A national postal operator needs to move stacks of letter trays between racks on one side of an aisle and low loading stations on the other. Staff now lift about 900 stacks a shift by hand. It will buy by tender, under a framework contract for 150 units a year. The product is a six-axis industrial arm that travels on a floor track. The cabinet is tendered separately.

Halls are indoors, at 5 to 40 °C, with paper dust on every surface. Work runs two shifts, six days a week. The operator's own technicians do repairs, using spares from several sources. Grippers change on a 130 mm pneumatic coupler, supplied fitted. If power fails, the load must stay up. Safety follows EN ISO 10218-1.

The maker is a general machine builder. It turns, mills pieces up to 2.2 m, hobs but does not grind gears, welds, bends sheet and paints. Regular suppliers offer castings, forgings, extrusions, mouldings, rubber, springs, heat treatment and electronics.

| Need | Target or limit |
|---|---|
| Load at the coupler's face | 50 kg |
| Reach, upright axis to wrist centre | at least 1,900 mm |
| Wrist centre above floor | 0.5 to 2.5 m |
| Turn about the upright axis | full circle |
| Track travel | at least 4.0 m |
| Time for a 4 m move | 5 s at most |
| Track's floor space, with cables | 7.0 x 1.6 m at most |
| Repeatability at the coupler | ±0.5 mm |
| Mass, complete | 3,000 kg at most |
| Arm, lifted off whole | 1,000 kg hoist |
| Wrist exchange | 2 h at most |
| Track greasing by hand | none for 6 months |
| Supply | 400 V three-phase, air at 6 bar |
| Tool flange | ISO 9409-1-100-6-M8 |
| Price without cabinet | 70,000 euros at most |

The designer's answer:

**1. What the load asks of each joint**

The coupler's face lies 359 mm from the wrist centre, so 50 kg there brings 176 N m to J5. The wrist's own 20 kg or so raises this to about 215 N m.

The hardest case is the arm stretched level. With estimated link masses, J2 must hold (124×0.40 + 100×0.95 + 32×1.40 + 20×2.09 + 50×2.25)×9.81 ≈ 3,400 N m. J3 holds about 1,100 N m.

| Joint | Needed at rest | Rated | Peak |
|---|---|---|---|
| J2 | 3,400 N m | 3,700 | 9,300 |
| J3 | 1,100 N m | 1,600 | 4,000 |
| J4 | 215 N m | 265 | 660 |
| J5 | 215 N m | 240 | 610 |

J1 and J6 mostly accelerate. The stretched arm has about 720 kg m² about J1, so the 4,900 N m peak gives 7 rad/s². J6's rated 185 N m holds 50 kg up to 0.37 m off its axis.

**2. An arm without a balancer**

A gas spring beside the lower arm would unload J2. It is also a wearing part to stock, and a 162:1 cycloidal reducer is rated 3,700 N m against the worst pose's estimated 3,400. The balancer is left out, which serves the price. Each reducer contains its joint's main bearings, so the lower arm can hang on one side of the turret with the J2 motor on the other.

The shoulder stands 910 mm above the floor and 250 mm ahead of J1. Links of 910 mm and √(950² + 250²) = 982 mm give 2,142 mm of reach.

**3. A full circle with cables inside**

A motor on J1's axis would push the harness outside, where a full turn winds it round the turret. The motor therefore stands off centre and drives a hollow reducer through a 30:110 gear pair. The harness rises through a 60 mm sleeve between two clamps 550 mm apart, and twists 180° each way.

A fixed stop would cost part of the circle. Instead, a screw head under the turret pushes a sliding dog, which lets the full 360° pass. Three degrees beyond either limit the dog meets an aluminium tube that crushes. The arm brings ½×720×2.44² ≈ 2,150 J; the tube is estimated to take 3,000 J, still to be tested. A motor still driving at 4,900 N m would add about 960 J, so the tube must be enlarged before release.

**4. Wrist motors behind the elbow**

Putting the J5 and J6 motors at the wrist would add 13×9.81×1.0 ≈ 130 N m at J2, over a third of its margin, and their power cables would have to turn with J4. All three wrist motors sit behind the elbow instead. A tube and a shaft inside it run through the forearm. Mitre gears turn the corner, and three spur gears take J6 past the J5 joint.

Two splined sleeves split these shafts just behind the wrist's flange, so the wrist comes off by eight M8 screws once the air hoses are off the coupler and their conduit is unclamped. J5 and J6 share one reducer size, which means one spare.

**5. Gears that need no grinding**

Ground flanks would have to be bought outside. The ±0.5 mm target may not need them. Estimated gear and spline play at J5 is 1.7 minutes of arc, or 0.18 mm at the coupler. The spur gears are finish-hobbed in tempered 42CrMo4 and induction-hardened on the teeth only, so the body keeps its shape. Price decides this choice.

**6. Iron near the shoulder, aluminium beyond the elbow**

Turret, lower arm and elbow housing are ductile iron, because they take the blows of the J2 and J3 stops. The base is grey iron, since the crushing tube softens J1's. At 150 a year, sand-casting patterns pay and closed hollow shapes come cheaply.

The forearm is A356 aluminium, 128 mm across with an 8 mm wall. That weighs 8 kg a metre; iron would weigh 21. Its section modulus is 85,000 mm³, so a 3,000 N m peak gives 35 MPa.

**7. Four metres in five seconds**

A 50 mm ball screw over 5 m whirls near 330 rpm, which is about 0.2 m/s even with a 40 mm lead. A module 4 rack has no such limit. The 15 N m motor, 10:1 gearbox and 120 mm pinion give 15×10/0.06 = 2,500 N before losses, rated 2,300 N. With 1,073 kg moving, that is 2.1 m/s². At 1.2 m/s, a 4 m move takes 3.9 s.

Two 700 J buffers at each end face ½×1,073×1.2² = 773 J.

**8. A straight bed inside the mass and width limits**

The mill takes 2.2 m, so the bed is three bolted and dowelled modules of 1,995 mm. Each is welded from box section and stress-relieved, and only then are its seats milled. Filling the side beams with concrete for damping would add about 0.7 t and bring the total to 3.3 t. They stay hollow. A 5.5 kN block load bends a 150 x 200 x 8 beam by 0.03 mm between feet 1,180 mm apart, and by about 0.1 mm where it overhangs the last feet.

On the chain's side the feet point inward. Pointing outward, they would push the 244 mm trough out and make the track 1,624 mm wide.

Rails, rack and the left-hand guide blocks are pushed against milled shoulders.

**9. Dust, grease and power cuts**

Rails have cover strips and the blocks have end seals. A battery lubricator feeds six blocks and a felt pinion on the rack. Its 400 cm³ gives each of seven outlets 2.2 cm³ a week for six months.

Every motor has a spring-applied brake. J2's holds 43×162 ≈ 7,000 N m against 3,400.

A power cut can also stop the air, and a coupler held shut by air alone would drop gripper and load. The coupler is therefore a type, perhaps dearer, that stays locked mechanically without pressure. Before release it must still be shown to take the operator's grippers and to carry its full load with the air off. The cabinet's tender must ask for a 5/2 air valve that a spring sets to lock without current; it stands at the cabinet, so the model doesn't have it.

**Making**

- Bed and carriage: S235 sections and plate, sawn or cut, welded, stress-relieved, milled.
- Base, turret, arm links and wrist bodies: sand cast, milled, drilled.
- Motor plate and wrist covers: milled aluminium plate.
- Shafts, sleeves, cartridges and flanges: turned; bearing seats ground where needed.
- Brackets and covers: laser-cut, bent where needed.
- Bought: reducers, seven motors in three sizes, gearbox, rails and blocks, rack, mitre gears, bearings, seals, chain, buffers, lubricator, coupler.

**Cables and hoses**

- Chain to the carriage, then two plug sockets and two air unions behind the base.
- From a tray behind the turret, one conduit runs along the lower arm to the elbow motors.
- A thinner conduit carries two 6 mm air hoses from elbow to wrist.

**Assembly and service**

1. Join and level the modules on loose floor plates. Fit packers and hold-down screws, line up the bed, then drill the concrete through the plates.
2. Fit rails, rack, blocks, carriage and track drive.
3. Set base, J1 reducer and turret on the carriage; then J2, lower arm and elbow.
4. Build the wrist on a bench, choosing shims for the mitre gears' backlash.
5. Fit forearm, wrist, motor plate and wrist motors; then the harness.
6. For service, the base's foot takes four eye bolts for lifting the folded arm. The encoder cells sit behind a lid and are changed one at a time, so the turn counts survive.

**Check against the brief**

| Target | Verdict |
|---|---|
| 50 kg | Not yet shown at the coupler's face: J2's 3,400 of 3,700 N m rests on estimated masses, so the links must be weighed before release; a load centred further out must be lighter |
| Reach | Met: 2,142 mm |
| Height | Met: 0.5 m at 1.5 m from the axis; 2.80 m at the top |
| Full circle | Met: 360°, but the arm must pass above the track motor, which stands 0.82 m high behind the base |
| Travel | Met: about 4.4 m between overtravel cams |
| 4 m move | 3.9 s calculated; to be tested |
| Floor space | Met: about 6.3 x 1.44 m, with chain and cable loop at both ends |
| Repeatability | Open: the play of track, J1 and reducers must be added to J5's 0.18 mm, then the whole tested |
| Complete mass | About 2,600 kg estimated; to be weighed |
| Arm lift | About 620 kg estimated; to be weighed |
| Wrist exchange | To be tested |
| Greasing | To be tested |
| Load stays up without power | Joints met by rating: each brake holds over twice its joint's load; the coupler locks without air, but its grip isn't assured until it is tested with the operator's grippers and the air off, and its valve stays on lock without current |
| Supply, flange | Met: 400 V, 6 bar; six M8 on a 100 mm circle, 63 mm recess; 130 mm coupler fitted |
| EN ISO 10218-1 | Needs the larger J1 tube and a risk assessment that includes the cabinet, then tests |
| Price | Not costed, which must be done before release; hobbed gears, no balancer and shared reducers serve it |
| Paper dust, 5 to 40 °C | Seals fitted; motor heat under dust and grease at 5 °C are still to be worked out |
| 900 stacks a shift, two shifts, six days | Not shown: cycle time and the life of reducers, bearings and forearm must be calculated |
| Spares from several sources | Second makers for reducers, motors and coupler must still be found |

Weak spots:

- The air conduit bows almost 0.6 m out beside the wrist, so racks must be approached with that side clear. This stays open: the operator must be asked whether there is room, and if not the conduit must be rerouted.
- A crushed J1 tube must be replaced.
- The front of the turret's shoulder boss is hard to feed in casting, so the first one must be checked there.

design.py (build123d, millimetres) builds the pieces and their assembly, and ends with product, the parts list, where each made piece names the folder of its shop programs. Its other words: bodies: what moves as one, the first standing still; joins: how the copies of a body hold; joints: a tree, each at 0 in the pose drawn; stops: copies that meet at the end of a range; couples: gears, screws, belts and cables; order: each copy with the way it comes from, and how far; show: about six seconds of the product at work; stands: false if it is held, hung or bolted down; mounted: what a wall, door or bench holds; yearly: how many are made in a year; spec: the ratings, loads, sizes and flows of such a product; drives: what moves each axis; tools: tool points with their payload; harnesses: wires and cables with their ends, holds and runs, cut to length; tolerances: datums, sizes and fits that matter, by piece. Part 1 of 5:

FILE: design.py
"""Six-axis 50 kg arm on a rack-driven floor track."""

import functools
import math
from bisect import bisect
from collections import defaultdict, namedtuple
from contextlib import contextmanager
from itertools import accumulate

from build123d import *


X, Y, Z = Vector(1, 0, 0), Vector(0, 1, 0), Vector(0, 0, 1)
SIDES = (-1, 1)

# ---------------------------------------------------------------- standards
PITCH = {3: 0.5, 4: 0.7, 5: 0.8, 6: 1, 8: 1.25, 10: 1.5, 12: 1.75, 16: 2, 20: 2.5}  # ISO 261, coarse
FINE = 1  # the pitch of plugs, unions and the switch
CLEAR = {3: 3.4, 4: 4.5, 5: 5.5, 6: 6.6, 8: 9, 10: 11, 12: 13.5, 16: 17.5, 20: 22}  # ISO 273
HEAD = {3: (5.5, 2.5), 4: (7, 3), 5: (8.5, 4), 6: (10, 5), 8: (13, 6), 10: (16, 8), 12: (18, 10), 16: (24, 14), 20: (30, 17)}  # ISO 4762: head, key
Key = namedtuple("Key", "width height sunk")
KEY = {12: Key(4, 4, 2.5), 19: Key(6, 6, 3.5), 22: Key(6, 6, 3.5), 25: Key(8, 5, 3), 32: Key(10, 8, 5), 35: Key(10, 8, 5), 50: Key(14, 6, 4)}  # DIN 6885, by shaft
Clip = namedtuple("Clip", "groove thick outside")
CLIP = {12: Clip(11.5, 1, 16), 25: Clip(23.9, 1.2, 31), 50: Clip(47, 2, 58)}  # DIN 471, by shaft
BoreClip = namedtuple("BoreClip", "bore groove thick inside")
BORE_CLIP = BoreClip(28, 29.4, 1.2, 23.6)  # DIN 472
BEARING = {"6001": (12, 28, 8), "6005": (25, 47, 12), "6801": (12, 21, 5), "6805": (25, 37, 7), "6813": (65, 85, 10)}  # ISO 15
TIGHT, PLAY, KEY_ROOM, LEAD_IN = 0.01, 0.04, 0.3, 0.5
CIRCLED, WELD_STOCK, SHIM = 0.1, 5, 0.5  # more play for a large seat that is only milled; what is milled off a seat after welding; a shim of the middle grade
SEAT = {name: sizes[1] - TIGHT for name, sizes in BEARING.items()}  # bores for the outer rings
SHRUNK = {12: 11.97}  # the bore of a hub that is warmed and pressed on to an h5 seat: friction alone carries 30 N m, twice the peak, and the key only backs it up

# A group of like holes: their mouths, the way that they open, and "drill", "tap", "ream", "full ream" (to its floor) or "flat" (counterbore).
Holes = namedtuple("Holes", "points way d depth kind through pitch", defaults=("drill", True, None))
# A stepped bore: the middle of its mouth, the way that it opens, and (diameter, depth) from the mouth inward.
Bore = namedtuple("Bore", "at way steps")
# A face groove for an O-ring of this bore: squeezed by a quarter, it fills 70% of the groove.
Groove = namedtuple("Groove", "at way bore")
O_RING, GROOVE_WIDTH, GROOVE_DEPTH = 2, 3, 1.5


def facing(way, at=(0, 0, 0)):
    return Plane(origin=at, x_dir=Y if abs(way.X) > 0.5 else X, z_dir=way)


def polar(radius, angle):
    return radius * math.cos(math.radians(angle)), radius * math.sin(math.radians(angle))


def ring(way, at, circle, count, start=0):
    return [facing(way, at).from_local_coords(polar(circle / 2, start + 360 * k / count)) for k in range(count)]


def grid(xs, ys, zs):
    return [Vector(x, y, z) for x in xs for y in ys for z in zs]


def row(count, pitch):
    return [(k - (count - 1) / 2) * pitch for k in range(count)]


def tapped(points, way, d, depth, through=False, pitch=None):
    return Holes(points, way, d, depth, "tap", through, pitch or PITCH[d])


def plug_taps(points, way, depth):
    return tapped(points, way, 8, depth, True, FINE)  # DIN 908


def sunk(holes, d, depth):
    return Holes(holes.points, holes.way, d, depth, "flat", False)


def over(holes, grip):
    """The clearance holes of a piece, grip thick, that is screwed to these tapped holes."""
    return Holes([p + holes.way * grip for p in holes.points], holes.way, CLEAR[holes.d], grip)


def gauge_hole(at, way, through=False):
    """One on each side of a joint: the two pins of the mastering gauge enter both only at the axis' zero."""
    return Holes([Vector(at)], way, 4, 6, "full ream", through)


def eye_seats(points, way, d, spot):
    """Spot faces, so deep under these points of a cast face, and threads for DIN 580 eye bolts, which are fitted only to lift."""
    collar, shank = {12: (32, 22), 16: (36, 30)}[d]
    return Holes(points, way, collar, spot, "flat", False), tapped([p - way * spot for p in points], way, d, shank, d == 16)


# ---------------------------------------------------------------- axes
DECK_Z = 375
SHOULDER_X, SHOULDER_Z = 250, 535
LOWER_ARM, ELBOW_OFFSET, FOREARM, WRIST = 910, 250, 950, 235
HEADING, LIFT, FOLD, ROLL, BEND = 208, 37, 111, 29, 76
HEADINGS, LIFTS, FOLDS = (90, 450), (-45, 170), (-85, 165)  # the controller's limits of J1 to J3
# A stop lies OVERRUN degrees beyond each: the head of an M20 screw, at J2 and J3 in a polyurethane ring
OVERRUN, STOP_RING = 3, (HEAD[20][0], 50, 20)


def stop_face(centre, radius, angle, sense):
    """The inner and outer end (x, z) of the ledge that a stop ring meets, OVERRUN past this angle."""
    angle += sense * OVERRUN
    return [tuple(Vector(centre.X, centre.Z) + polar(r, angle) + polar(STOP_RING[1] / 2, angle + 90 * sense))[:2] for r in (radius - 40, radius + 9)]


# ---------------------------------------------------------------- motors and reducers
Motor = namedtuple("Motor", "square pilot circle screw flange shaft reach end_screw stator brake encoder lean kg seal")
LARGE = Motor(180, 114.3, 200, 12, 18, 35, 79, 12, 175, 70, 45, 90, 23, 122)
MEDIUM = Motor(130, 110, 145, 8, 14, 22, 58, 8, 170, 65, 42, 90, 14, 118)
SMALL = Motor(110, 95, 130, 8, 12, 19, 45, 8, 135, 62, 38, 35, 6.5, 100)
MOTOR_SPIGOT, MOTOR_SHOULDER = 4, 6
Bolts = namedtuple("Bolts", "circle count d")
# From the output face: front and seat are the two faces of the case's flange.
Reducer = namedtuple("Reducer", "outside pilot carrier bore length front seat case_bolts carrier_bolts ratio kg")
J1_UNIT = Reducer(347, 290, 250, 117, 110, 52, 82, Bolts(320, 16, 12), Bolts(205, 9, 16), 34.86, 55)
J2_UNIT = Reducer(295, 248, 222, 54, 131, 23, 58, Bolts(274, 16, 12), Bolts(180, 12, 16), 162, 44)
J3_UNIT = Reducer(238, 198, 178, 40, 104, 22, 50, Bolts(220, 16, 10), Bolts(145, 12, 12), 156, 22)
J4_UNIT = Reducer(222, 182, 160, 66, 68, 18, 42, Bolts(208, 8, 8), Bolts(125, 9, 10), 32.54, 14.6)  # sized by the forearm's tilting moment: 750 N m at rest, 3000 at J3's peak
WRIST_UNIT = Reducer(133, 110, 96, 25, 62, 9, 29, Bolts(123, 12, 5), Bolts(80, 6, 8), 41, 3.8)


def bolt_ring(way, at, bolts):
    return ring(way, at, bolts.circle, bolts.count)


def motor_taps(motor, way, at, depth, through=False, turn=0):
    return tapped(ring(way, at, motor.circle, 4, 45 + turn), way, motor.screw, depth, through)


def carrier_taps(unit):
    return tapped(bolt_ring(Z, (0, 0, 0), unit.carrier_bolts), Z, unit.carrier_bolts.d, 2 * unit.carrier_bolts.d + 2)


def shaft_tap(motor):
    return tapped([Z * motor.reach], Z, motor.end_screw, 2.5 * motor.end_screw + 2)


# ---------------------------------------------------------------- gears
# The shop has no gear grinder: the flanks are finish-hobbed in tempered steel, and only the teeth are hardened, by induction, so that the body keeps its shape
BACKLASH, SET_BACKLASH = 0.05, 0.025  # of the module, off each tooth: on fixed centres, and where shims or slots set the mesh
# The teeth run from z = 0 to face, the hub on to length; recess is (diameter, depth) at z = 0.
Gear = namedtuple("Gear", "module teeth face bore hub length recess thinned", defaults=(None, BACKLASH))
TRACK_PINION = Gear(4, 30, 38, 32, 70, 68, (48, 18), SET_BACKLASH)
J1_PINION, CENTRE_GEAR = Gear(2, 30, 30, 35, 52, 75), Gear(2, 110, 26, 88, 0, 26, (180, 14))
J4_PINION, J4_WHEEL = Gear(1.5, 28, 18, 19, 34, 90), Gear(1.5, 72, 16, 50, 0, 16)
J5_PINION, J5_WHEEL = Gear(1.5, 35, 18, 19, 34, 66), Gear(1.5, 65, 16, 25, 44, 18)
J6_PINION, J6_WHEEL = Gear(1.5, 40, 18, 19, 34, 42), Gear(1.5, 60, 16, 12, 30, 20)
CROSS_GEAR, IDLER = Gear(1.5, 38, 14, 12, 22, 16), Gear(1.5, 38, 14, 24, 0, 14, (SEAT["6001"], 11))
IDLER_CLIP_Z = IDLER.recess[1] - BEARING["6001"][2] - BORE_CLIP.thick  # the idler's bearing lies between a lip and this circlip
IDLER_GROOVE = (IDLER_CLIP_Z - 0.05, IDLER_CLIP_Z + BORE_CLIP.thick + 0.05)
TUBE_SPLINE, SHAFT_SPLINE = Gear(0.8, 28, 20, 0, 0, 30), Gear(0.5, 21, 14, 0, 0, 22)  # involute splines; the hob runs out in a neck from face to length
CENTRE_GEAR_BOLTS = Bolts(102, 8, 6)
CENTRE_GEAR_HOLES = Holes(bolt_ring(Z, Z * CENTRE_GEAR.length, CENTRE_GEAR_BOLTS), Z, CLEAR[6], CENTRE_GEAR.length - CENTRE_GEAR.recess[1])
Mitre = namedtuple("Mitre", "module teeth face bore hub back")  # back: from the apex to the hub's end
TUBE_MITRE, J5_MITRE, J6_MITRE = Mitre(2, 28, 9, 25, 38, 56), Mitre(2, 28, 9, 12, 22, 40), Mitre(1.5, 24, 7, 12, 22, 30)


def centres(a, b):
    return a.module * (a.teeth + b.teeth) / 2


# ---------------------------------------------------------------- track
MODULE, BED_FAR_Y, END_PLATE = 1995, 3230, 20  # three bolted modules, each of which fits the gantry mill
BED_LENGTH, BEAM_LENGTH = 3 * MODULE, MODULE - 2 * END_PLATE
BED_Y = BED_FAR_Y - BED_LENGTH / 2
MODULE_YS = [BED_Y + y for y in row(3, MODULE)]
GAUGE, BEAM_TOP, PAD_THICK = 830, 225, 20
PAD_TOP = BEAM_TOP + PAD_THICK
Tube = namedtuple("Tube", "width height wall")  # EN 10219
SIDE_BEAM, CROSS_BEAM, RACK_BEAM = Tube(150, 200, 8), Tube(150, 100, 6), Tube(160, 80, 5)
CROSS_LENGTH, CROSS_YS = GAUGE - SIDE_BEAM.width, (-2480, -1500, -320, 860, 2040, 3020)
RAIL_PAD_WIDTH, RACK_PAD_WIDTH, RACK_BEAM_X = 100, 220, -168
RAIL_WIDTH, RAIL_HEIGHT, RAIL_GRIP, RAIL_PITCH = 45, 38, 21, 105  # size 45 profile rail
RAIL_STRIP = (27, BED_LENGTH, 0.5)  # lies flush in the rail's top, over its screws
RAIL_TAPS = tapped(grid([0], row(MODULE // RAIL_PITCH, RAIL_PITCH), [PAD_THICK]), Z, 12, PAD_THICK, True)
RAIL_PAD_GAUGE = gauge_hole((-RAIL_PAD_WIDTH / 2, 0, PAD_THICK / 2), -X)
BLOCK_WIDTH, BLOCK_LENGTH, BLOCK_HEIGHT, BLOCK_CAP = 86, 100, 70, 20
BLOCK_TAPS = tapped(grid(row(2, 60), row(2, 60), [BLOCK_HEIGHT]), Z, 10, 17)  # tall size 45 block, ISO 12090-1
RACK_SIDE, RACK_TEETH, RACK_COUNT, RACK_GRIP, RACK_X = 40, 80, 5, 28, -246
RACK_PITCH = math.pi * TRACK_PINION.module
DRIVE_X = RACK_X + RACK_SIDE / 2 + TRACK_PINION.module * (TRACK_PINION.teeth / 2 - 1)
DRIVE_Y = 620
RACK_Y = DRIVE_Y - 15 * RACK_PITCH
RACK_LENGTH = RACK_COUNT * RACK_TEETH * RACK_PITCH
RACK_TAPS = tapped(grid([RACK_X - RACK_BEAM_X], row(15, MODULE / 15), [PAD_THICK]), Z, 10, PAD_THICK, True)
RACK_DOWELS = Holes([(RACK_TAPS.points[k] + RACK_TAPS.points[k + 1]) / 2 for k in (1, 5, 8, 12)], Z, 8, PAD_THICK, "ream")  # two to a segment
# Rails, rack and the blocks of the left rail are pushed against milled shoulders while their screws are tightened
RAIL_SHOULDER, RACK_SHOULDER, BLOCK_SHOULDER = -RAIL_WIDTH / 2, RACK_X - RACK_BEAM_X - RACK_SIDE / 2, -BLOCK_WIDTH / 2


def under_rack(holes):
    """Those of the three pads' holes that the rack covers, measured from the rack's middle."""
    ys = [y + p.Y - RACK_Y for y in MODULE_YS for p in holes.points]
    return holes._replace(points=[Y * y for y in ys if abs(y) < RACK_LENGTH / 2])


SPLICE = (GAUGE + SIDE_BEAM.width, SIDE_BEAM.height, END_PLATE)
SPLICE_HOLES = Holes(grid(row(2, 610) + row(2, 80), row(2, 130), [END_PLATE]), Z, CLEAR[16], END_PLATE)
SPLICE_DOWELS = Holes(grid(row(2, 600), [0], [END_PLATE]), Z, 16, END_PLATE, "ream")
FOOT_YS, LUG_Z = [270 + y for y in row(5, 1180)], 50
LUG, FLOOR_PLATE, GUSSET = (150, 110, 20), (220, 220, 25), (100, 80, 10)
FLOOR_PLATE_X, GUSSET_SPAN, HOLD_DOWN_X, SIDE_SHIFT = 90, 88, 60, 5  # the bed can be shifted so far each way on its anchored plates
JACK_TAP = tapped([Vector(120, 0, LUG[2])], Z, 20, LUG[2], True)
HOLD_DOWN_TAP = tapped([Vector(HOLD_DOWN_X, 0, FLOOR_PLATE[2])], Z, 20, FLOOR_PLATE[2], True)
PACKER = (70, 100, LUG_Z - FLOOR_PLATE[2])
LUG_HOLE, PACKER_HOLE = Holes([Vector(HOLD_DOWN_X, 0, LUG[2])], Z, HOLD_DOWN_TAP.d + 2 * SIDE_SHIFT, LUG[2]), Holes([Vector(HOLD_DOWN_X, 0, PACKER[2])], Z, CLEAR[20], PACKER[2])
ANCHOR_HOLES = Holes(grid((45, 170), row(2, 164), [FLOOR_PLATE[2]]), Z, 20, FLOOR_PLATE[2])  # beside the lug, and wide enough for the 18 mm masonry drill
BED_END, BUFFER_X, BUFFER_Z, BUFFER_EAR, BUFFER_LENGTH = (1000, 210, END_PLATE), 320, 280, 80, 195
BED_END_Z, BUFFER_STROKE = 15, 50
BEAM_EARTH_TAP = tapped([Vector(SIDE_BEAM.width / 2, -290, 0)], X, 6, SIDE_BEAM.wall, True)  # also vents the beam for welding
CROSS_VENT, RACK_VENT = (Holes([Z * -tube.height / 2], -Z, 6, tube.wall) for tube in (CROSS_BEAM, RACK_BEAM))
BUFFER_TAPS = tapped(grid(row(2, 2 * BUFFER_X), [BUFFER_Z - BED_END_Z], [BED_END[2]]), Z, 20, BED_END[2], True)

# ---------------------------------------------------------------- carriage
CARRIAGE_Y, DECK, APRON, APRON_Z = 290, (980, 1230, 30), (1000, 102, 20), 308
DECK_LAND = 12  # left as rolled beside each apron's weld
RUNNER, BLOCK_YS = (100, 1200, DECK_Z - DECK[2] - BLOCK_HEIGHT - PAD_TOP), row(3, 540)
STRIKER, STRIKER_Y = (60, 40, 90), 470
TRAVEL = [BED_Y - CARRIAGE_Y + s * (BED_LENGTH / 2 - END_PLATE - BUFFER_LENGTH - STRIKER_Y - STRIKER[1] / 2) for s in SIDES]
SWITCH_X, SWITCH_Y, CAM = -76, 840, (30, 160, 30)
CAM_YS = [SWITCH_Y + t + s * 20 for s, t in zip(SIDES, TRAVEL)]
CAM_HOLES = Holes(grid([0], row(2, 110), [CAM[2]]), Z, CLEAR[8], CAM[2])
CAM_SINKS = sunk(CAM_HOLES, 15, 10)
CAM_TAPS = tapped(grid([SWITCH_X - RACK_BEAM_X], [y + p.Y - middle for y, middle in zip(CAM_YS, MODULE_YS[::2]) for p in CAM_HOLES.points], [PAD_THICK]), Z, 8, PAD_THICK, True)
RUNNER_HOLES = Holes([Vector(p.X, p.Y + y, RUNNER[2]) for y in BLOCK_YS for p in BLOCK_TAPS.points], Z, CLEAR[BLOCK_TAPS.d], RUNNER[2])
DRIVE_PLATE, GEARBOX_PILOT, GEARBOX_FLANGE, GEARBOX_HEIGHT, GEARBOX_NOSE = (200, 200, 15), 110, 14, 150, 70
GEARBOX_TAPS = tapped(ring(Z, Z * DRIVE_PLATE[2], 150, 4), Z, 8, DRIVE_PLATE[2], True)
DRIVE_SLOTS, DRIVE_SLOT = grid(row(2, 150), row(2, 150), [0]), (20, 14)  # slotted, to set the backlash
GUARD_D, GUARD_WALL, GUARD_GAP = 146, 5, 4  # a tube round the pinion
GUARD_HEIGHT = DECK_Z - DECK[2] - PAD_TOP - GUARD_GAP
FOOT_BOLTS = grid(row(2, 470), row(2, 390), [0]) + grid(row(2, 390), row(2, 470), [0])
FOOT_DOWELS = [Vector(s * 245, s * 145, 0) for s in SIDES]
# The deck's top is z = 0, with J1 at the origin.
DECK_BLOCK_HOLES = Holes([Vector(p.X + s * GAUGE / 2, p.Y + CARRIAGE_Y, 0) for s in SIDES for p in RUNNER_HOLES.points], Z, RUNNER_HOLES.d, DECK[2])
DECK_BLOCK_SINKS = sunk(DECK_BLOCK_HOLES, 18, 14)
DECK_BASE_TAPS = tapped(FOOT_BOLTS, Z, 20, DECK[2], True)
DECK_DOWELS = Holes(FOOT_DOWELS, Z, 16, 20, "full ream", False)
DECK_DRIVE_TAPS = tapped([p + (DRIVE_X, DRIVE_Y, 0) for p in DRIVE_SLOTS], Z, 12, DECK[2], True)
DECK_SWITCH_TAP = tapped([Vector(SWITCH_X, SWITCH_Y, 0)], Z, 18, DECK[2], True, FINE)
DECK_BRACKET_TAPS = tapped(grid([472], (675, 765), [0]), Z, 8, 16)
DECK_GAUGE = gauge_hole((-DECK[0] / 2, CARRIAGE_Y, -DECK[2] / 2), -X)
# A lubricator behind the base has its outlets under the deck: one for each guide block, and one for a felt pinion that runs in the rack
LUBRICATOR_AT, LUBRICATOR, LUBRICATOR_FOOT, OUTLET_BLOCK = Vector(285, 360, 0), (84, 160), (116, 8), (64, 66)
OUTLETS = [(Vector(*polar(OUTLET_BLOCK[0] / 2, a), z), Vector(*polar(1, a))) for a, z in ((165, -52), (180, -52), (195, -52), (150, -52), (255, -52), (280, -52), (70, -52))]
DECK_LUBRICATOR_TAPS = tapped(ring(Z, LUBRICATOR_AT, 100, 2), Z, 6, 12)
FELT_PINION, FELT_Z, FELT_POST, FELT_INLET = Gear(4, 18, 30, 14.2, 0, 30), PAD_TOP + 8, 24, Vector(24, 0, -22)
FELT_AT = Vector(DRIVE_X - TRACK_PINION.module * (TRACK_PINION.teeth - FELT_PINION.teeth) / 2, DRIVE_Y - 11 * RACK_PITCH, 0)
DECK_FELT_TAP = tapped([FELT_AT], Z, 12, DECK[2], True)
NIPPLE, BLOCK_PORT = (-6, 16), (3, 8)  # the two ends of a hose fitting; diameter and depth of the port in a block's top


def grease_ways(side):
    """In the runner on this side: from a fitting on its inner face to the middle, and down into each block's top port."""
    inlets = tapped(grid([-side * RUNNER[0] / 2], BLOCK_YS, [RUNNER[2] / 2]), X * -side, 6, 8)
    return inlets, Holes(inlets.points, inlets.way, 5, RUNNER[0] / 2 + 4, through=False), Holes(grid([0], BLOCK_YS, [0]), -Z, BLOCK_PORT[0], RUNNER[2] / 2, through=False)


DECK_OPENINGS = [((0, 0), 400), ((DRIVE_X, DRIVE_Y), GUARD_D - 2 * GUARD_WALL), (LUBRICATOR_AT, OUTLET_BLOCK[0] + 6)]

# ---------------------------------------------------------------- cable clamps, chain
Clamp = namedtuple("Clamp", "bore height width span foot screw")
BIG_CLAMP, MID_CLAMP = Clamp(50, 36, 34, 78, 10, 6), Clamp(38, 25, 24, 60, 8, 5)
SMALL_CLAMP, LEAD_CLAMP, TWIN_CLAMP = (Clamp(d, 22, 20, 48, 8, 5) for d in (30, 18, 11))
FOUR_LINES, THREE_LINES, ONE_LINE = (Clamp(d, 15, 14, 30, 8, 5) for d in (10, 9, 4))  # hoses of 4 mm fill circles of 9.7, 8.6 and 4


def clamp_taps(clamp, at, way, across, depth, through=False):
    return tapped([Vector(at) + across * (s * clamp.span / 2) for s in SIDES], way, clamp.screw, depth, through)


DECK_CLAMP = Vector(300, 680, 0)
DECK_CLAMP_TAPS = clamp_taps(MID_CLAMP, DECK_CLAMP, Z, X, 12)
DECK_LINES = {"lines right": (FOUR_LINES, 110, 360, Y), "lines left": (THREE_LINES, -130, 300, Y),  # under the deck
              "line 1": (ONE_LINE, -255, -20, X), "line 2": (ONE_LINE, 255, -20, X), "line 5": (ONE_LINE, -272, 620, X), "line 6": (ONE_LINE, 262, 620, X)}
DECK_LINE_TAPS = [clamp_taps(clamp, (x, y, -DECK[2]), -Z, across, 10) for clamp, x, y, across in DECK_LINES.values()]
CHAIN_X, CHAIN_WIDTH, CHAIN_HEIGHT, CHAIN_RADIUS, CHAIN_PITCH, CHAIN_SIDE, CHAIN_BAR = 625, 180, 50, 125, 100, 14, (32, 6)
CHAIN_FIXED_Y, CHAIN_BEND_Y, CHAIN_MOVING_Y = -300, -1500, 900
SHEET, BEND_RADIUS = 6, 6
# Three pads carry the chain's upper run beyond its fixed end
REST, REST_LENGTH, REST_TOP, REST_YS, GLIDE_PAD = Tube(80, 60, 6), 240, 204, (780, 1540, 2300), (50, 200, 40)
REST_X = (GAUGE + SIDE_BEAM.width + REST_LENGTH) / 2
GLIDE_HOLES = Holes(grid([0], row(2, 100), [GLIDE_PAD[2]]), Z, 10.2, GLIDE_PAD[2])
GLIDE_SINKS = sunk(GLIDE_HOLES, 14, 22)
REST_TAPS = tapped([Vector(0, p.Y + CHAIN_X - REST_X, REST.height / 2) for p in GLIDE_HOLES.points], Z, 6, REST.wall, True)
TROUGH, TROUGH_Y = (244, 2600, 60), -1470
CHAIN_PIN, ANCHOR, ANCHOR_RING = (12, 18), (220, 50, 8), 38  # the last link's pin (diameter, set-back); the end bracket's foot and its strain relief
ANCHOR_SCREWS = grid(row(2, 206), [32], [SHEET])
TROUGH_CHAIN_TAPS = tapped([p + Y * (CHAIN_FIXED_Y - TROUGH_Y) for p in ANCHOR_SCREWS], Z, 6, SHEET, True)
TROUGH_ANCHORS, SUNK_HEAD = Holes(grid(row(2, 200), row(4, 700), [SHEET]), Z, CLEAR[8], SHEET), 18  # countersunk, on both sides of the chain
# The chain bracket's shelf is z = 0 to SHEET, under the chain's moving end.
SHELF_Z = 2 * CHAIN_RADIUS
BRACKET_XS, BRACKET_YS = (455, 502, 740), (655, 785, 955)  # tab, web and shelf; near edge, tab's end and shelf's end
BRACKET_OUTLINE = [(BRACKET_XS[0], BRACKET_YS[0]), (BRACKET_XS[2], BRACKET_YS[0]), (BRACKET_XS[2], BRACKET_YS[2]), (515, BRACKET_YS[2]), (515, BRACKET_YS[1]), (BRACKET_XS[0], BRACKET_YS[1])]
BRACKET_HOLES = over(DECK_BRACKET_TAPS, DECK_Z - SHELF_Z + SHEET)._replace(depth=SHEET)
BRACKET_CHAIN_TAPS = tapped([p + (CHAIN_X, CHAIN_MOVING_Y, 0) for p in ANCHOR_SCREWS], Z, 6, SHEET, True)

# ---------------------------------------------------------------- base
DRAFT, BLEND = 1.5, 5
FOOT_SQUARE, FOOT_CORNER, FOOT_THICK, DRUM_FOOT_R, DRUM_TOP_R, DRUM_HEIGHT, DRUM_WALL = 540, 45, 32, 264, 257, 300, 9
J1_FACE, BULKHEAD_Z, DRUM_MOUTH_R, DRUM_LIP_R = 222, 198, 228, 232
PANEL_Y, PANEL_Z, PANEL, WINDOW = 272, 104, (296, 146, 5), (260, 110)
SLEEVE_D, SLEEVE_SEAT, SLEEVE_BORE, SLEEVE_ZS = 70, 68, 60, (196, 446)
BASE_SEAT = Bore(Z * (J1_FACE + 5), Z, [(J1_UNIT.carrier, 5), (SLEEVE_SEAT, 32)])
BASE_CARRIER_HOLES = Holes(bolt_ring(Z, Z * J1_FACE, J1_UNIT.carrier_bolts), Z, CLEAR[16], J1_FACE - BULKHEAD_Z)
BASE_CARRIER_SINKS = Holes(bolt_ring(Z, Z * BULKHEAD_Z, J1_UNIT.carrier_bolts), -Z, 28, 2, "flat", False)
BASE_GROOVE = Groove(Z * J1_FACE, Z, 150)
BASE_DRAIN = tapped([Vector(0, 50, BULKHEAD_Z)], -Z, 12, J1_FACE - BULKHEAD_Z, True, FINE)  # a hose leads from here to a plug on the connector plate
BASE_DRAIN_SINK, DRAIN_FITTING = sunk(BASE_DRAIN, 22, BASE_CARRIER_SINKS.depth), (-9, 20)
BASE_EARTH_TAP = tapped([Vector(PANEL[0] / 2 + 12, PANEL_Y, 150)], Y, 6, 10)
BASE_FOOT_HOLES = Holes(FOOT_BOLTS, -Z, CLEAR[20], FOOT_THICK)
BASE_FOOT_SINKS = Holes([p + Z * FOOT_THICK for p in FOOT_BOLTS], Z, 34, 8, "flat", False)
BASE_DOWELS = Holes(FOOT_DOWELS, -Z, 16, FOOT_THICK, "ream")
BASE_EYES = eye_seats(grid(row(2, 470), row(2, 470), [FOOT_THICK]), Z, 16, 2)  # for the whole arm, folded
PANEL_TAPS = tapped(grid(row(3, 136), [PANEL_Y], [PANEL_Z + z for z in row(2, 128)]), Y, 5, 10)
# The turret's stop screw pushes a dog along a rod from either side, so that J1 has its full turn; wherever the dog is left, it stands as high in the screw's way.
# OVERRUN past a limit it meets an aluminium tube, which folds at 53 kN and takes 3000 J, and at last a steel post. A tube that has been hit is renewed
STOP_R, STOP_Y, STOP_ROD_Z, CRUSH_Z, STOP_POST_X, STOP_SOCKET = 290, 302, 204, 258, 132, 8
STOP_POST, DOG_HUB, DOG_BLADE, DOG_FILLET = (40, 60, 100), (66, 44), 22, 11
DOG_DEPTH, STOP_POST_Z = STOP_POST[1] - 0.6, (STOP_ROD_Z + CRUSH_Z) / 2  # the dog's back slides on the base's face, which keeps it upright
DOG_TRAVEL = round((HEAD[20][0] + DOG_BLADE) / 2 + polar(STOP_R, OVERRUN)[1])
STOP_ROD, CRUSH_TUBE = (30, 2 * (STOP_POST_X + STOP_SOCKET) - 1), (35, 40, STOP_POST_X + STOP_SOCKET - DOG_TRAVEL - DOG_BLADE / 2)
DOG_BORE = Bore(Vector(DOG_HUB[0] / 2, 0, STOP_ROD_Z), X, [(STOP_ROD[0] + 0.2, DOG_HUB[0] + 0.5)])
STOP_SOCKETS = [Bore(Z * z, -X, [(d + CIRCLED, STOP_SOCKET)]) for d, z in ((STOP_ROD[0], STOP_ROD_Z), (CRUSH_TUBE[1], CRUSH_Z))]
STOP_POST_HOLES = Holes(grid([22], [STOP_POST[1] / 2], (STOP_ROD_Z, CRUSH_Z)), Y, CLEAR[16], STOP_POST[1])
STOP_POST_DOWEL = Holes([Vector(18, STOP_POST[1] / 2, STOP_POST_Z)], Y, 16, STOP_POST[1], "ream")
BASE_POST_TAPS = tapped([Vector(s * (STOP_POST_X + p.X), PANEL_Y, p.Z) for s in SIDES for p in STOP_POST_HOLES.points], Y, 16, 34)
BASE_POST_DOWELS = Holes([Vector(s * (STOP_POST_X + p.X), PANEL_Y, p.Z) for s in SIDES for p in STOP_POST_DOWEL.points], Y, 16, 24, "full ream", False)
# A stay in the base and one on the turret hold the harness on the axis of J1, 550 apart
Stay = namedtuple("Stay", "foot height")  # the foot's two ends in x; the clamp's height above it
LEDGE_AT, LEDGE_END, LEDGE_WIDTH = Vector(-160, -58, 18), -120, 50
BASE_STAY, TURRET_STAY, STAY_Y, STAY_TOE, STAY_HEAD = Stay((175, 125), 62), Stay((-96, -52), 190), SMALL_CLAMP.height, 72, (34, 14)


def stay_screws(stay):
    return [Vector(sum(stay.foot) / 2 + x, STAY_TOE - 16, 0) for x in row(2, 24)]


BASE_STAY_HOLES = Holes([-p for p in stay_screws(BASE_STAY)], -Z, CLEAR[6], LEDGE_AT.Z)
BASE_STAY_SINKS = sunk(BASE_STAY_HOLES, 11, 8)
ZERO_PLATE, ZERO_FLAT, ZERO_AT = (50, 14, 2), (100, 20, 9), Vector(0, -255, 280)
ZERO_TAPS = tapped([ZERO_AT + X * x for x in row(2, 36)], -Y, 4, 8)
J1_GAUGE_OFFSET, GAUGE_SPOT = 55, 5  # both holes of J1 lie so far beside the zero mark, one over the other
BASE_GAUGE = gauge_hole((J1_GAUGE_OFFSET, ZERO_AT.Y + GAUGE_SPOT, ZERO_AT.Z), -Y)
BASE_GAUGE_SPOT = Holes([ZERO_AT + X * J1_GAUGE_OFFSET], -Y, 10, GAUGE_SPOT, "flat", False)
# On the connector plate, seen from outside
SOCKET_XS, SOCKET, SOCKET_CUT, SOCKET_LEVERS = (-100, -20), (43, 93, 28), (35, 66), 57
SOCKET_SCREWS = grid(row(2, 32), row(2, 83), [0])  # size 10B bulkhead housing
SOCKET_TAPS = tapped([p + (x, 0, PANEL[2]) for x in SOCKET_XS for p in SOCKET_SCREWS], Z, 4, PANEL[2], True)
UNION_D, UNION_FLATS, UNION_ZS = 14, 17, (-25, 8)  # M14 x 1 bulkhead union
AIR_HOLES = Holes(grid([32], (4, 34), [PANEL[2]]), Z, UNION_D + 0.5, PANEL[2])
DRAIN_D, DRAIN_FLATS = 20, 24  # M20 x 1 bulkhead union
DRAIN_HOLE = Holes([Vector(32, -32, PANEL[2])], Z, DRAIN_D + 0.5, PANEL[2])
EARTH_BAR, EARTH_BAR_X = (10, 84, 8), sum(SOCKET_XS) / 2
EARTH_BAR_TAPS = tapped(grid([EARTH_BAR_X], row(2, 74), [0]), -Z, 4, PANEL[2], True)
BOARD, BOARD_X, BOARD_HOLES, STANDOFF = (68, 96, 1.6), 90, grid(row(2, 58), row(2, 86), [0]), (4.2, 10)
LID, HATCH, LID_SCREWS = (80, 124, 4), (72, 100), grid(row(2, 50), row(2, 112), [0])
LID_TAPS = tapped([p + (BOARD_X, 0, PANEL[2]) for p in LID_SCREWS], Z, 4, PANEL[2], True)
CELL_XS, CELL_Y = row(3, 20), 17  # the plus poles of three AA holders
HOLDER_PEGS = Holes([Vector(x + u, CELL_Y - v, BOARD[2]) for x in CELL_XS for u, v in ((6, 2.75), (-6, 49.25))], Z, 2.6, BOARD[2])

# ---------------------------------------------------------------- turret (z from the base's underside)
TURRET_Z, TURRET_R, TURRET_RIM, TURRET_TOP = J1_FACE + J1_UNIT.seat, 238, 326, 440
SHOULDER = Vector(SHOULDER_X, 0, SHOULDER_Z)
SHOULDER_R, SHOULDER_BACK, J2_RIM, J2_FACE, J2_MOTOR_Y, J2_WALL = 178, -105, 80, 93, -72, 27
J1_MOTOR_ANGLE = 240
J1_MOTOR = Vector(*polar(centres(J1_PINION, CENTRE_GEAR), J1_MOTOR_ANGLE), TURRET_TOP)
CENTRE_GEAR_Z, SLEEVE_SEAL = 361, (70, 90, 10)  # DIN 3760
TRAY_Z, TRAY_LUG, J1_ROOM, PINION_ROOM = 336, (-280, -226, 130), 282, 84
TURRET_J1_SEAT = Bore(Z * TURRET_Z, -Z, [(J1_UNIT.pilot, 31)])
TURRET_J1_TAPS = tapped(bolt_ring(-Z, Z * TURRET_Z, J1_UNIT.case_bolts), -Z, 12, 23)
TURRET_SEAL_SEAT = Bore(Z * TURRET_TOP, Z, [(SLEEVE_SEAL[1], SLEEVE_SEAL[2]), (76, 32)])
TURRET_MOTOR_SEAT = Bore(J1_MOTOR, Z, [(LARGE.pilot, 6), (PINION_ROOM - 4, 18)])
TURRET_MOTOR_TAPS = motor_taps(LARGE, Z, J1_MOTOR, 15, turn=J1_MOTOR_ANGLE)
TURRET_MOTOR_GROOVE = Groove(J1_MOTOR, Z, LARGE.seal)
TURRET_J2_SEAT = Bore(SHOULDER + Y * J2_RIM, Y, [(326, J2_RIM - J2_FACE + J2_UNIT.seat), (J2_UNIT.pilot, 70)])
TURRET_J2_TAPS = tapped(bolt_ring(Y, SHOULDER + Y * (J2_FACE - J2_UNIT.seat), J2_UNIT.case_bolts), Y, 12, 23)
J2_MOTOR = SHOULDER + Y * J2_MOTOR_Y
TURRET_J2_MOTOR_SEAT = Bore(SHOULDER + Y * SHOULDER_BACK, -Y, [(270, J2_MOTOR_Y - SHOULDER_BACK), (LARGE.pilot, J2_MOTOR_Y - SHOULDER_BACK + J2_WALL + 2)])
TURRET_J2_MOTOR_TAPS = motor_taps(LARGE, -Y, J2_MOTOR, 15)
TURRET_J2_GROOVE = Groove(J2_MOTOR, -Y, LARGE.seal)
TURRET_J2_PLUGS = plug_taps(ring(-Y, J2_MOTOR, 212, 2, 90), -Y, J2_WALL)
TURRET_J1_PLUG = plug_taps([Vector(22, -60, TURRET_TOP)], Z, 32)
TURRET_STAY_TAPS = tapped([p + Z * TURRET_TOP for p in stay_screws(TURRET_STAY)], Z, 6, 10)
J1_FINGER = (STOP_R + 20, 80, 44, 30)  # carries J1's stop screw: reach, width at root and tip, height
TURRET_STOP_TAP = tapped([Vector(STOP_R, 0, TURRET_Z)], -Z, 20, J1_FINGER[3], True)
TURRET_STOP_SINK = sunk(TURRET_STOP_TAP, 32, 2)
J2_STOP_R, J2_STOP_ANGLE = 205, -35  # the lower arm's stop ring
J2_LEDGES = [stop_face(SHOULDER, J2_STOP_R, lift + J2_STOP_ANGLE, s) for s, lift in zip(SIDES, LIFTS)]
TURRET_GAUGES = [gauge_hole((J2_LEDGES[0][1][0], J1_GAUGE_OFFSET, TURRET_Z + 8), X), gauge_hole(SHOULDER + (SHOULDER_R + 1, J2_RIM - 10, 0), X)]
TURRET_EYES = [*eye_seats([SHOULDER + (0, 11, SHOULDER_R + 3)], Z, 12, 3), *eye_seats([Vector(-175, -28, TURRET_TOP)], Z, 12, 1)]  # with its reducer it hangs level between them
TRAY_TAPS = tapped(grid([-262], row(3, 45), [TRAY_Z]), Z, 10, 18)
TRAY_OUTLINE = [(-246, -190), (-246, 130), (-150, 255), (-20, 290), (-20, 350), (-380, 350), (-380, 325), (-500, 190), (-500, -190)]
TRAY_LIP = 36
TRAY_CLAMPS = [(BIG_CLAMP, Vector(-335, 62, SHEET)), (LEAD_CLAMP, Vector(-370, -150, SHEET)), (BIG_CLAMP, Vector(-230, 290, SHEET))]
TRAY_CLAMP_TAPS = [clamp_taps(clamp, at, Z, Y, SHEET, True) for clamp, at in TRAY_CLAMPS]

# ---------------------------------------------------------------- lower arm (x from J2 to J3)
# x, inner and outer side, half depth, fullness
ARM_ROWS = [(0, 100, 272, 132, 3.5), (120, 98, 290, 144, 4), (220, 122, 302, 135, 4), (340, 158, 308, 123, 4), (500, 178, 310, 117, 4), (650, 190, 304, 114, 4), (780, 206, 291, 118, 4), (LOWER_ARM, 212, 282, 122, 4)]
ARM_WALL, SEAM, J2_HUB_Y, J2_FLOOR_Y, J2_WEB_Y, J2_MOUTH = 8, 2, 296, 121, 102, 212
ELBOW_R, J3_RIM, J3_FACE, J3_HUB_Y, J3_COVER_Y, J3_FLOOR_Y = 138, 200, 222, 294, 262, 244
ELBOW = X * LOWER_ARM
J3_STOP_R, J3_STOP_YS, J3_STOP_BOSS = 166, (197, 232), 46
ARM_STOP_TAPS = [tapped([Vector(polar(J2_STOP_R, J2_STOP_ANGLE)[0], J2_RIM + SEAM, polar(J2_STOP_R, J2_STOP_ANGLE)[1])], -Y, 20, 32),
                 tapped([ELBOW + (-J3_STOP_R, J3_STOP_YS[0], 0)], -Y, 20, J3_STOP_YS[1] - J3_STOP_YS[0], True)]
ARM_GAUGES = [gauge_hole((0, J2_RIM + 12, -SHOULDER_R), -Z), gauge_hole(ELBOW + (0, J3_RIM + 10, ELBOW_R), Z)]
ARM_J2_SEAT = Bore(Y * (J2_RIM + SEAM), -Y, [(J2_UNIT.outside + 7, 4), (J2_UNIT.carrier, J2_FACE - J2_RIM - SEAM)])
ARM_J2_HOLES = Holes(bolt_ring(-Y, Y * J2_FACE, J2_UNIT.carrier_bolts), -Y, CLEAR[16], J2_FLOOR_Y - J2_FACE)
ARM_J2_SINKS = Holes(bolt_ring(Y, Y * J2_FLOOR_Y, J2_UNIT.carrier_bolts), Y, 26, 2, "flat", False)
ARM_J3_SEAT = Bore(ELBOW + Y * (J3_RIM + SEAM), -Y, [(J3_UNIT.outside + 6, 13.5), (J3_UNIT.carrier, J3_FACE - J3_RIM - SEAM)])
ARM_J3_RECESS = Bore(ELBOW + Y * J3_HUB_Y, Y, [(210, J3_HUB_Y - J3_COVER_Y), (172, J3_HUB_Y - J3_FLOOR_Y)])
ARM_J3_HOLES = Holes(bolt_ring(Y, ELBOW + Y * J3_FLOOR_Y, J3_UNIT.carrier_bolts), Y, CLEAR[12], J3_FLOOR_Y - J3_FACE)
ARM_J2_GROOVE, ARM_J3_GROOVE = Groove(Y * J2_FACE, -Y, LARGE.seal), Groove(ELBOW + Y * J3_FACE, -Y, SMALL.seal)
Cover = namedtuple("Cover", "d thick bolts")
SHOULDER_COVER, ELBOW_COVER = Cover(246, 3, Bolts(229, 6, 5)), Cover(206, 3, Bolts(190, 4, 5))
ARM_J2_COVER_TAPS = tapped(bolt_ring(Y, Y * J2_HUB_Y, SHOULDER_COVER.bolts), Y, 5, 12)
ARM_J3_COVER_TAPS = tapped(ring(Y, ELBOW + Y * J3_COVER_Y, *ELBOW_COVER.bolts[:2], 45), Y, 5, 12)
ARM_CLAMPS, ARM_PAD = [Vector(x, 316, 10) for x in (205, 630)], (44, 116)
ARM_CLAMP_TAPS = [clamp_taps(BIG_CLAMP, at, Y, Z, 30, True) for at in ARM_CLAMPS]
ARM_EYE_AT, ARM_EYE_BOSS = Vector(397, 208, 121), (56, 43)  # over the centre of mass, on a boss inside the wall
ARM_EYE = eye_seats([ARM_EYE_AT], Z, 12, 8)
ARM_PLUG_BOSS, ARM_PLUG_SINK = 34, Holes([Vector(42, J2_HUB_Y, -130)], Y, 22, 4, "flat", False)
ARM_PLUG = plug_taps([ARM_PLUG_SINK.points[0] - Y * ARM_PLUG_SINK.depth], Y, 10)._replace(through=False)
ARM_DRAIN = Holes(ARM_PLUG.points, Y, 6, 44)  # lets condensate out of the hollow arm

# ---------------------------------------------------------------- elbow (x along the forearm, J3 at z = -ELBOW_OFFSET)
J3_AT, J3_MOTOR_Y, J3_MOTOR_PAD, J3_WALL = -Z * ELBOW_OFFSET, 92, 184, 21
PLATE_X, BOX_X, BOX_END, NOSE_END = 55, 75, 174, 202
J4_FACE = NOSE_END + J4_UNIT.seat
BOX_HALF, BOX_TOP, BOX_KNEE, BOX_KEEL, BOX_BOTTOM, BOX_CORNER = 132, 100, -45, 62, -140, 32
BOX_STEP, BOX_WALL, NOSE_BORE, NOSE_R, NOSE_TURN = 6, 18, 150, 113, 22.5
BOX_RIBS = [(s * y, z) for s in SIDES for y, z in ((42, 85), (117, 10))]
WRIST_MOTORS = [Vector(PLATE_X, *polar(centres(J4_PINION, J4_WHEEL), a)) for a in (270, 150, 30)]  # J4, J5, J6
ELBOW_J3_SEAT = Bore(J3_AT + Y * J3_RIM, Y, [(J3_UNIT.outside + 2, J3_RIM - J3_FACE + J3_UNIT.seat), (J3_UNIT.pilot, 52)])
ELBOW_J3_TAPS = tapped(bolt_ring(Y, J3_AT + Y * (J3_FACE - J3_UNIT.seat), J3_UNIT.case_bolts), Y, 10, 20)
J3_MOTOR = J3_AT + Y * J3_MOTOR_Y
ELBOW_MOTOR_SEAT = Bore(J3_MOTOR, -Y, [(MEDIUM.pilot, J3_WALL + 2)])
ELBOW_MOTOR_TAPS = motor_taps(MEDIUM, -Y, J3_MOTOR, 13)
ELBOW_MOTOR_GROOVE = Groove(J3_MOTOR, -Y, MEDIUM.seal)
ELBOW_PLUGS = plug_taps(ring(-Y, J3_MOTOR, 164, 2), -Y, J3_WALL)
ELBOW_J4_SEAT = Bore(X * NOSE_END, X, [(J4_UNIT.pilot, 27)])
ELBOW_J4_TAPS = tapped(ring(X, X * NOSE_END, *J4_UNIT.case_bolts[:2], NOSE_TURN), X, 8, 14)
J3_LEDGES, J3_LEDGE_YS = [stop_face(J3_AT, J3_STOP_R, 180 + fold, s) for s, fold in zip(SIDES, FOLDS)], (160, 194)
ELBOW_GAUGES = [gauge_hole(J3_AT + (-ELBOW_R, J3_RIM - 10, 0), -X), gauge_hole((NOSE_END - 10, 0, NOSE_R), Z)]
WEB_END, WEB_RECESS, WEB_RECESS_AT, WEB_LEAN = NOSE_END - 4, (54, 46, 8), Vector(120, 151, -88), 27
ELBOW_EYE = eye_seats([Vector(WEB_END, 110, -103)], X, 12, 2)  # it hangs nose up, with J3 level
BOX_SCREWS = [(s * y, z) for s in SIDES for y, z in ((117, 67), (117, 10), (100, -63), (70, -105))] + [(0, 85)]
ELBOW_PLATE_TAPS = tapped([Vector(BOX_X, y, z) for y, z in BOX_SCREWS], -X, 6, 14)
ELBOW_DOWELS = Holes(grid([BOX_X], row(2, 234), [-28]), -X, 6, 12, "ream", False)
STRAP_X, STRAP_WIDTH, STRAP_Z, STRAP_Y, STRAP_TAIL, STRAP_BEND = 156, 28, 96, 130, -70, 10
ELBOW_STRAP_TAPS = tapped(grid([STRAP_X], (-62, 4, 70), [STRAP_Z]), Z, 6, 10)
STRAP_CLAMP, HOSE_CLAMP = Vector(258, STRAP_Y + SHEET, 58), Vector(205, -94, STRAP_Z + SHEET)
STRAP_CLAMP_TAPS = clamp_taps(BIG_CLAMP, STRAP_CLAMP, Y, X, SHEET, True)
STRAP_HOSE_TAPS = clamp_taps(SMALL_CLAMP, HOSE_CLAMP, Z, Y, SHEET, True)

STRAP_LOOP_TAPS = clamp_taps(TWIN_CLAMP, (STRAP_X, -STRAP_Y - SHEET, STRAP_TAIL + 35), -Y, Z, SHEET, True)
STRAP_TOP = [(170, -104), (190, -126), (219, -126), (219, -62), (170, -62)]  # (x, y) of the leg on the gear case
STRAP_SIDE = [(170, 76), (310, 76), (310, 36), (200, 10), (142, 50)]  # (x, z) of the leg that carries the conduit
PLATE_HOLES = over(ELBOW_PLATE_TAPS, BOX_X - PLATE_X)
PLATE_SINKS = sunk(PLATE_HOLES, 11, 7)
PLATE_PINS = [p + X * (PLATE_X - BOX_X) for p in ELBOW_DOWELS.points]
PLATE_DOWEL = Holes(PLATE_PINS[1:], -X, ELBOW_DOWELS.d, BOX_X - PLATE_X, "ream")
PLATE_SLOT = (ELBOW_DOWELS.d + 1, ELBOW_DOWELS.d + 2 * TIGHT)  # the second dowel only clocks the plate, which grows more than the iron when warm
PLATE_SEATS = [Bore(at, -X, [(SMALL.pilot, 5), (68, BOX_X - PLATE_X + 0.5)]) for at in WRIST_MOTORS]
PLATE_MOTOR_TAPS = [motor_taps(SMALL, -X, at, 12) for at in WRIST_MOTORS]
PLATE_GROOVES = [Groove(at, -X, SMALL.seal) for at in WRIST_MOTORS]
PLATE_PLUGS = plug_taps(grid([PLATE_X], row(2, 164), [-38]), -X, BOX_X - PLATE_X)
J6_WHEEL_X, J5_WHEEL_X, J4_WHEEL_X = 102, 126, 150  # their front faces

# ---------------------------------------------------------------- forearm
FOREARM_START, FOREARM_END, FOREARM_R, FOREARM_FLANGE_R, FOREARM_WALL, WRIST_SPIGOT = J4_FACE - 5, 672, 64, 75, 8, 96
TUBE_SEAL, SHAFT_SEAL = (25, 47, 7), (12, 16, 3)  # one of each shuts the elbow's grease in, one of each the wrist's
FOREARM_REAR_SEAT = Bore(X * FOREARM_START, -X, [(J4_UNIT.carrier + CIRCLED, J4_FACE - FOREARM_START), (TUBE_SEAL[1], 15)])
FOREARM_REAR_TAPS = tapped(bolt_ring(X, X * J4_FACE, J4_UNIT.carrier_bolts), -X, 10, 24)
FOREARM_REAR_R = 88
FOREARM_GAUGE = gauge_hole((J4_FACE + 8, 0, FOREARM_REAR_R), Z)
FOREARM_GROOVES, FOREARM_BORES = [Groove(X * J4_FACE, -X, d) for d in (SMALL.seal, BASE_GROOVE.bore)], (41, 90)
FOREARM_FRONT_SEAT = Bore(X * FOREARM_END, X, [(WRIST_SPIGOT, 24)])
# A bulkhead with a third tube seal makes the forearm's front end a grease room for the four splines and two thrust washers. It is filled at one plug and vented at the other
SPLINE_ROOM_XS = (515, 532)  # the bulkhead's two faces
FOREARM_SEAL_SEAT = Holes([X * SPLINE_ROOM_XS[1]], X, TUBE_SEAL[1], 12, "flat", False)
FOREARM_FRONT_GROOVE = Groove(X * FOREARM_END, X, SMALL.seal)
FOREARM_PLUG_SINKS, SPLINE_ROOM_FLAT = Holes(grid((545, 580), [-FOREARM_R - 1], [0]), -Y, 14, 3, "flat", False), 50  # the wall is thicker under plugs and guide
FOREARM_PLUGS = plug_taps([p + Y * FOREARM_PLUG_SINKS.depth for p in FOREARM_PLUG_SINKS.points], -Y, 12)
WRIST_SCREWS = [(a, b) for a in row(2, 36) for b in row(2, 116)] + [(b, a) for a in row(2, 36) for b in row(2, 116)]
FOREARM_FRONT_TAPS = tapped([Vector(FOREARM_END, y, z) for y, z in WRIST_SCREWS], X, 8, 18)
FOREARM_DOWEL = Holes(ring(X, X * FOREARM_END, 122, 1, 45), X, 6, 12, "ream", False)  # clocks the wrist
GUIDE_AT, GUIDE_STRIP = Vector(558, 68, 0), (24, 168)
FOREARM_GUIDE_TAPS = tapped([GUIDE_AT + Z * z for z in row(2, 20)], Y, 5, 10)
GUIDE_CLAMP = GUIDE_AT + Z * 100
GUIDE_CLAMP_TAPS = clamp_taps(BIG_CLAMP, GUIDE_CLAMP, -Y, Z, SHEET, True)

# ---------------------------------------------------------------- wrist (from the wrist centre; y along J5)
BODY_START, BODY_FLANGE, BODY_SPIGOT, BLOCK_END, HEAD_Y, J5_FACE = FOREARM_END - FOREARM, 20, 5, -186, 40, -112
J5_SEAT_Y, NECK_BORE = J5_FACE + WRIST_UNIT.seat, 62
NOTCH_WIDTH, NOTCH_FLOOR = 60, 49
QUILL_X = BODY_START - BODY_SPIGOT
QUILL_FLANGE, QUILL_SEAT, QUILL_D, QUILL_BORE = (92, 8), (66, 36), 56, 40
CARTRIDGE_D, CARTRIDGE_SPIGOT, CARTRIDGE_TOP, CARTRIDGE_BORE, CARTRIDGE_BOLTS = 65, 42, 64, 24, Bolts(52, 4, 5)
CARTRIDGE_COLLAR, CARTRIDGE_TRACK = 70, 64.9  # the 6813's abutment; h11 under the cheek seal, where the bearing only passes
CARTRIDGE_HOLES = Holes(ring(Z, Z * CARTRIDGE_TOP, *CARTRIDGE_BOLTS[:2], 45), Z, CLEAR[5], CARTRIDGE_TOP - HEAD_Y - SHIM)
CARTRIDGE_SINKS = sunk(CARTRIDGE_HOLES, 9.5, 7)
BODY_QUILL_SEAT = Bore(X * QUILL_X, -X, [(QUILL_SEAT[0], QUILL_SEAT[1] + 4)])
BODY_QUILL_TAPS = tapped(ring(-X, X * QUILL_X, 80, 4, 45), -X, 5, 12)
BODY_FLANGE_HOLES = Holes([Vector(BODY_START, y, z) for y, z in WRIST_SCREWS], -X, CLEAR[8], BODY_FLANGE)
BODY_DOWEL = Holes([p - X * FOREARM for p in FOREARM_DOWEL.points], -X, 6, 10, "ream", False)
# A 6001 in a holder behind each wrist reducer locates its input gear both ways; the other end floats in a 6801 in the piece on the output; z from the reducer's face
INPUT_Z, INPUT_FLOAT, HOLDER_D, HOLDER_LIP, HOLDER_NECK, RETAINER = J5_FACE + J5_MITRE.back, 0.8, 72, 1.5, 66, (24.5, 47, 2)
BODY_J5_SEAT = Bore(Y * J5_SEAT_Y, -Y, [(WRIST_UNIT.pilot + CIRCLED, 35), (HOLDER_D, RETAINER[2] - INPUT_Z - WRIST_UNIT.seat)])
BODY_GAUGE = gauge_hole((0, -58, 69), Z)
BODY_J5_TAPS = tapped(bolt_ring(-Y, Y * J5_SEAT_Y, WRIST_UNIT.case_bolts), -Y, 5, 12)
BODY_CARTRIDGE_SEAT = Bore(Y * HEAD_Y, Y, [(CARTRIDGE_SPIGOT, 12)])
BODY_CARTRIDGE_TAPS = tapped(ring(Y, Y * HEAD_Y, *CARTRIDGE_BOLTS[:2], 45), Y, 5, 10, True)
BODY_PLUG = plug_taps([Vector(0, 4, 53)], Z, 14)
BODY_PLUG_SINK = sunk(BODY_PLUG, 14, 3)
IDLER_X = centres(CROSS_GEAR, IDLER)
CROSS_X = 2 * IDLER_X
CHEEK_RS, CHEEK_YS, COVER_THICK, GEAR_FLOOR, GEAR_ROOM_RS = (70, 48), (42, 86), 8, 62, (46, (CARTRIDGE_COLLAR + 1) / 2)
BARREL_R, BARREL_END, J6_FACE, POST_R, POST_Y, POST_BORE = 73, 222, 216, 42, J5_FACE + 3, 40
SIDE_RS, SIDE_THICK = (66, POST_R), 17
CHEEK_SEAL = (65, 80, 8)  # DIN 3760
CHEEK_FLOAT = 0.5  # the 6813 rides on the cartridge, so far off the floor of its seat: the shim alone sets the mesh
CHEEK_BEARING_YS = (GEAR_FLOOR + CHEEK_FLOAT - BEARING["6813"][2], GEAR_FLOOR + CHEEK_FLOAT)
HOUSING_J6_SEAT = Bore(X * BARREL_END, X, [(WRIST_UNIT.outside + 2, BARREL_END - J6_FACE + WRIST_UNIT.seat), (WRIST_UNIT.pilot + CIRCLED, BARREL_END - J6_FACE + WRIST_UNIT.length + 1),
                                           (HOLDER_D, BARREL_END - J6_FACE + RETAINER[2] - INPUT_Z)])
HOUSING_GAUGE = gauge_hole((BARREL_END - 9, 0, BARREL_R), Z, True)
HOUSING_J6_TAPS = tapped(ring(X, X * (J6_FACE - WRIST_UNIT.seat), *WRIST_UNIT.case_bolts[:2], 15), X, 5, 12)
HOUSING_BEARING_SEAT = Bore(Y * GEAR_FLOOR, Y, [(SEAT["6813"], BEARING["6813"][2]), (CHEEK_SEAL[1], 21)])
HOUSING_CARTRIDGE_SEAT = Bore(Vector(CROSS_X, GEAR_FLOOR, 0), Y, [(CARTRIDGE_D + 1, GEAR_FLOOR - HEAD_Y), (CARTRIDGE_SPIGOT, 38)])
HOUSING_CARTRIDGE_TAPS = tapped([p + X * CROSS_X for p in BODY_CARTRIDGE_TAPS.points], Y, 5, 14, True)
HOUSING_PIN_HOLE = Holes([Vector(IDLER_X, GEAR_FLOOR, 0)], Y, 12, GEAR_FLOOR - CHEEK_YS[0], "ream")
COVER_SCREWS = [polar(63, 180 + a) for a in row(5, 45)] + [(CROSS_X + polar(41, a)[0], polar(41, a)[1]) for a in row(3, 45)] + [(x, s * z) for x, z in ((56, 53), (110, 42.5)) for s in SIDES]
BARREL_TAPS = [tapped([X * 203 + way * BARREL_R], way, 5, 6, True) for way in (Y.rotate(Axis.X, a) for a in row(2, 70))]  # left free for the user's fittings
HOUSING_COVER_TAPS = tapped([Vector(x, CHEEK_YS[1], z) for x, z in COVER_SCREWS], Y, 4, 10)
POST_RING = ring(-Y, (CROSS_X, POST_Y, 0), 62, 10)  # two dowels, and eight screws whose friction carries J5's torque
HOUSING_POST_TAPS = tapped(POST_RING[1:5] + POST_RING[6:], -Y, 8, 18)
HOUSING_DOWELS = Holes(POST_RING[::5], -Y, 6, 12, "ream", False)
WRIST_CLAMP = Vector(193, -86, 0)
HOUSING_CLAMP_TAPS = clamp_taps(SMALL_CLAMP, WRIST_CLAMP, -Y, X, 10)
COVER_HOLES = over(HOUSING_COVER_TAPS, COVER_THICK)
COVER_SINKS = sunk(COVER_HOLES, 8, 4)
COVER_PLUG = plug_taps([Vector(-39, CHEEK_YS[1] + COVER_THICK, 0)], Y, COVER_THICK)
SIDE_SEAT = Bore(Y * POST_Y, Y, [(WRIST_UNIT.carrier, POST_Y - J5_FACE)])
SIDE_BEARING_SEAT, SIDE_RELIEF = Bore(Y * J5_FACE, Y, [(SEAT["6801"], BEARING["6801"][2])]), Holes([Y * J5_FACE], Y, 18, BEARING["6801"][2] + 2, "flat", False)
SIDE_GAUGE = gauge_hole((0, POST_Y - 8, SIDE_RS[0]), Z)
SIDE_HOLES = Holes(over(HOUSING_POST_TAPS, SIDE_THICK).points + bolt_ring(-Y, Y * (POST_Y - SIDE_THICK), WRIST_UNIT.carrier_bolts), -Y, CLEAR[8], SIDE_THICK)
SIDE_SINKS = sunk(SIDE_HOLES, 15, 6)
SIDE_DOWELS = Holes(HOUSING_DOWELS.points, Y, 6, SIDE_THICK, "ream")
SIDE_GROOVE, SIDE_PLUG = Groove(Y * J5_FACE, Y, 50), plug_taps([Vector(CROSS_X, POST_Y - SIDE_THICK, 0)], -Y, SIDE_THICK)
EDGE_BREAK = 2

# Shafts. Those on J4's axis are measured like the elbow, the cross shaft from its mitre's apex.
# The long tube and shaft stay in the forearm, their stubs in the wrist; two splined sleeves couple them, so the wrist comes off by its eight screws.
# steps: (diameter, end); keys, clips: their places; spline: its gear, and the end that has it; seats: how deep the bore is opened at each end
Shaft = namedtuple("Shaft", "d start steps keys clips spline seats", defaults=(None, None))
THRUST, NEEDLE, J5_TUBE_BORE = (12, 20, 2), (12, 16, 10), 15
SUPPORT, END_FLOAT = (12, 18, 1.2), 0.1  # a hardened washer between each inner thrust washer and its circlip
THRUST_PACK = THRUST[2] + SUPPORT[2] + END_FLOAT
JOURNAL, RELIEVED, RACEWAY = 25 + TIGHT, 24.9, 11.995  # k5 under ball bearings; h11 under lip seals and wherever a bearing only passes; h5 under needles and pressed hubs
SEALED_SEAT = NEEDLE[2] + SHAFT_SEAL[2] + 1
SPLIT_X, TUBE_END, STUB_START = 593, 564, 622
J4_INPUT_END = J5_WHEEL_X + CLIP[25].thick
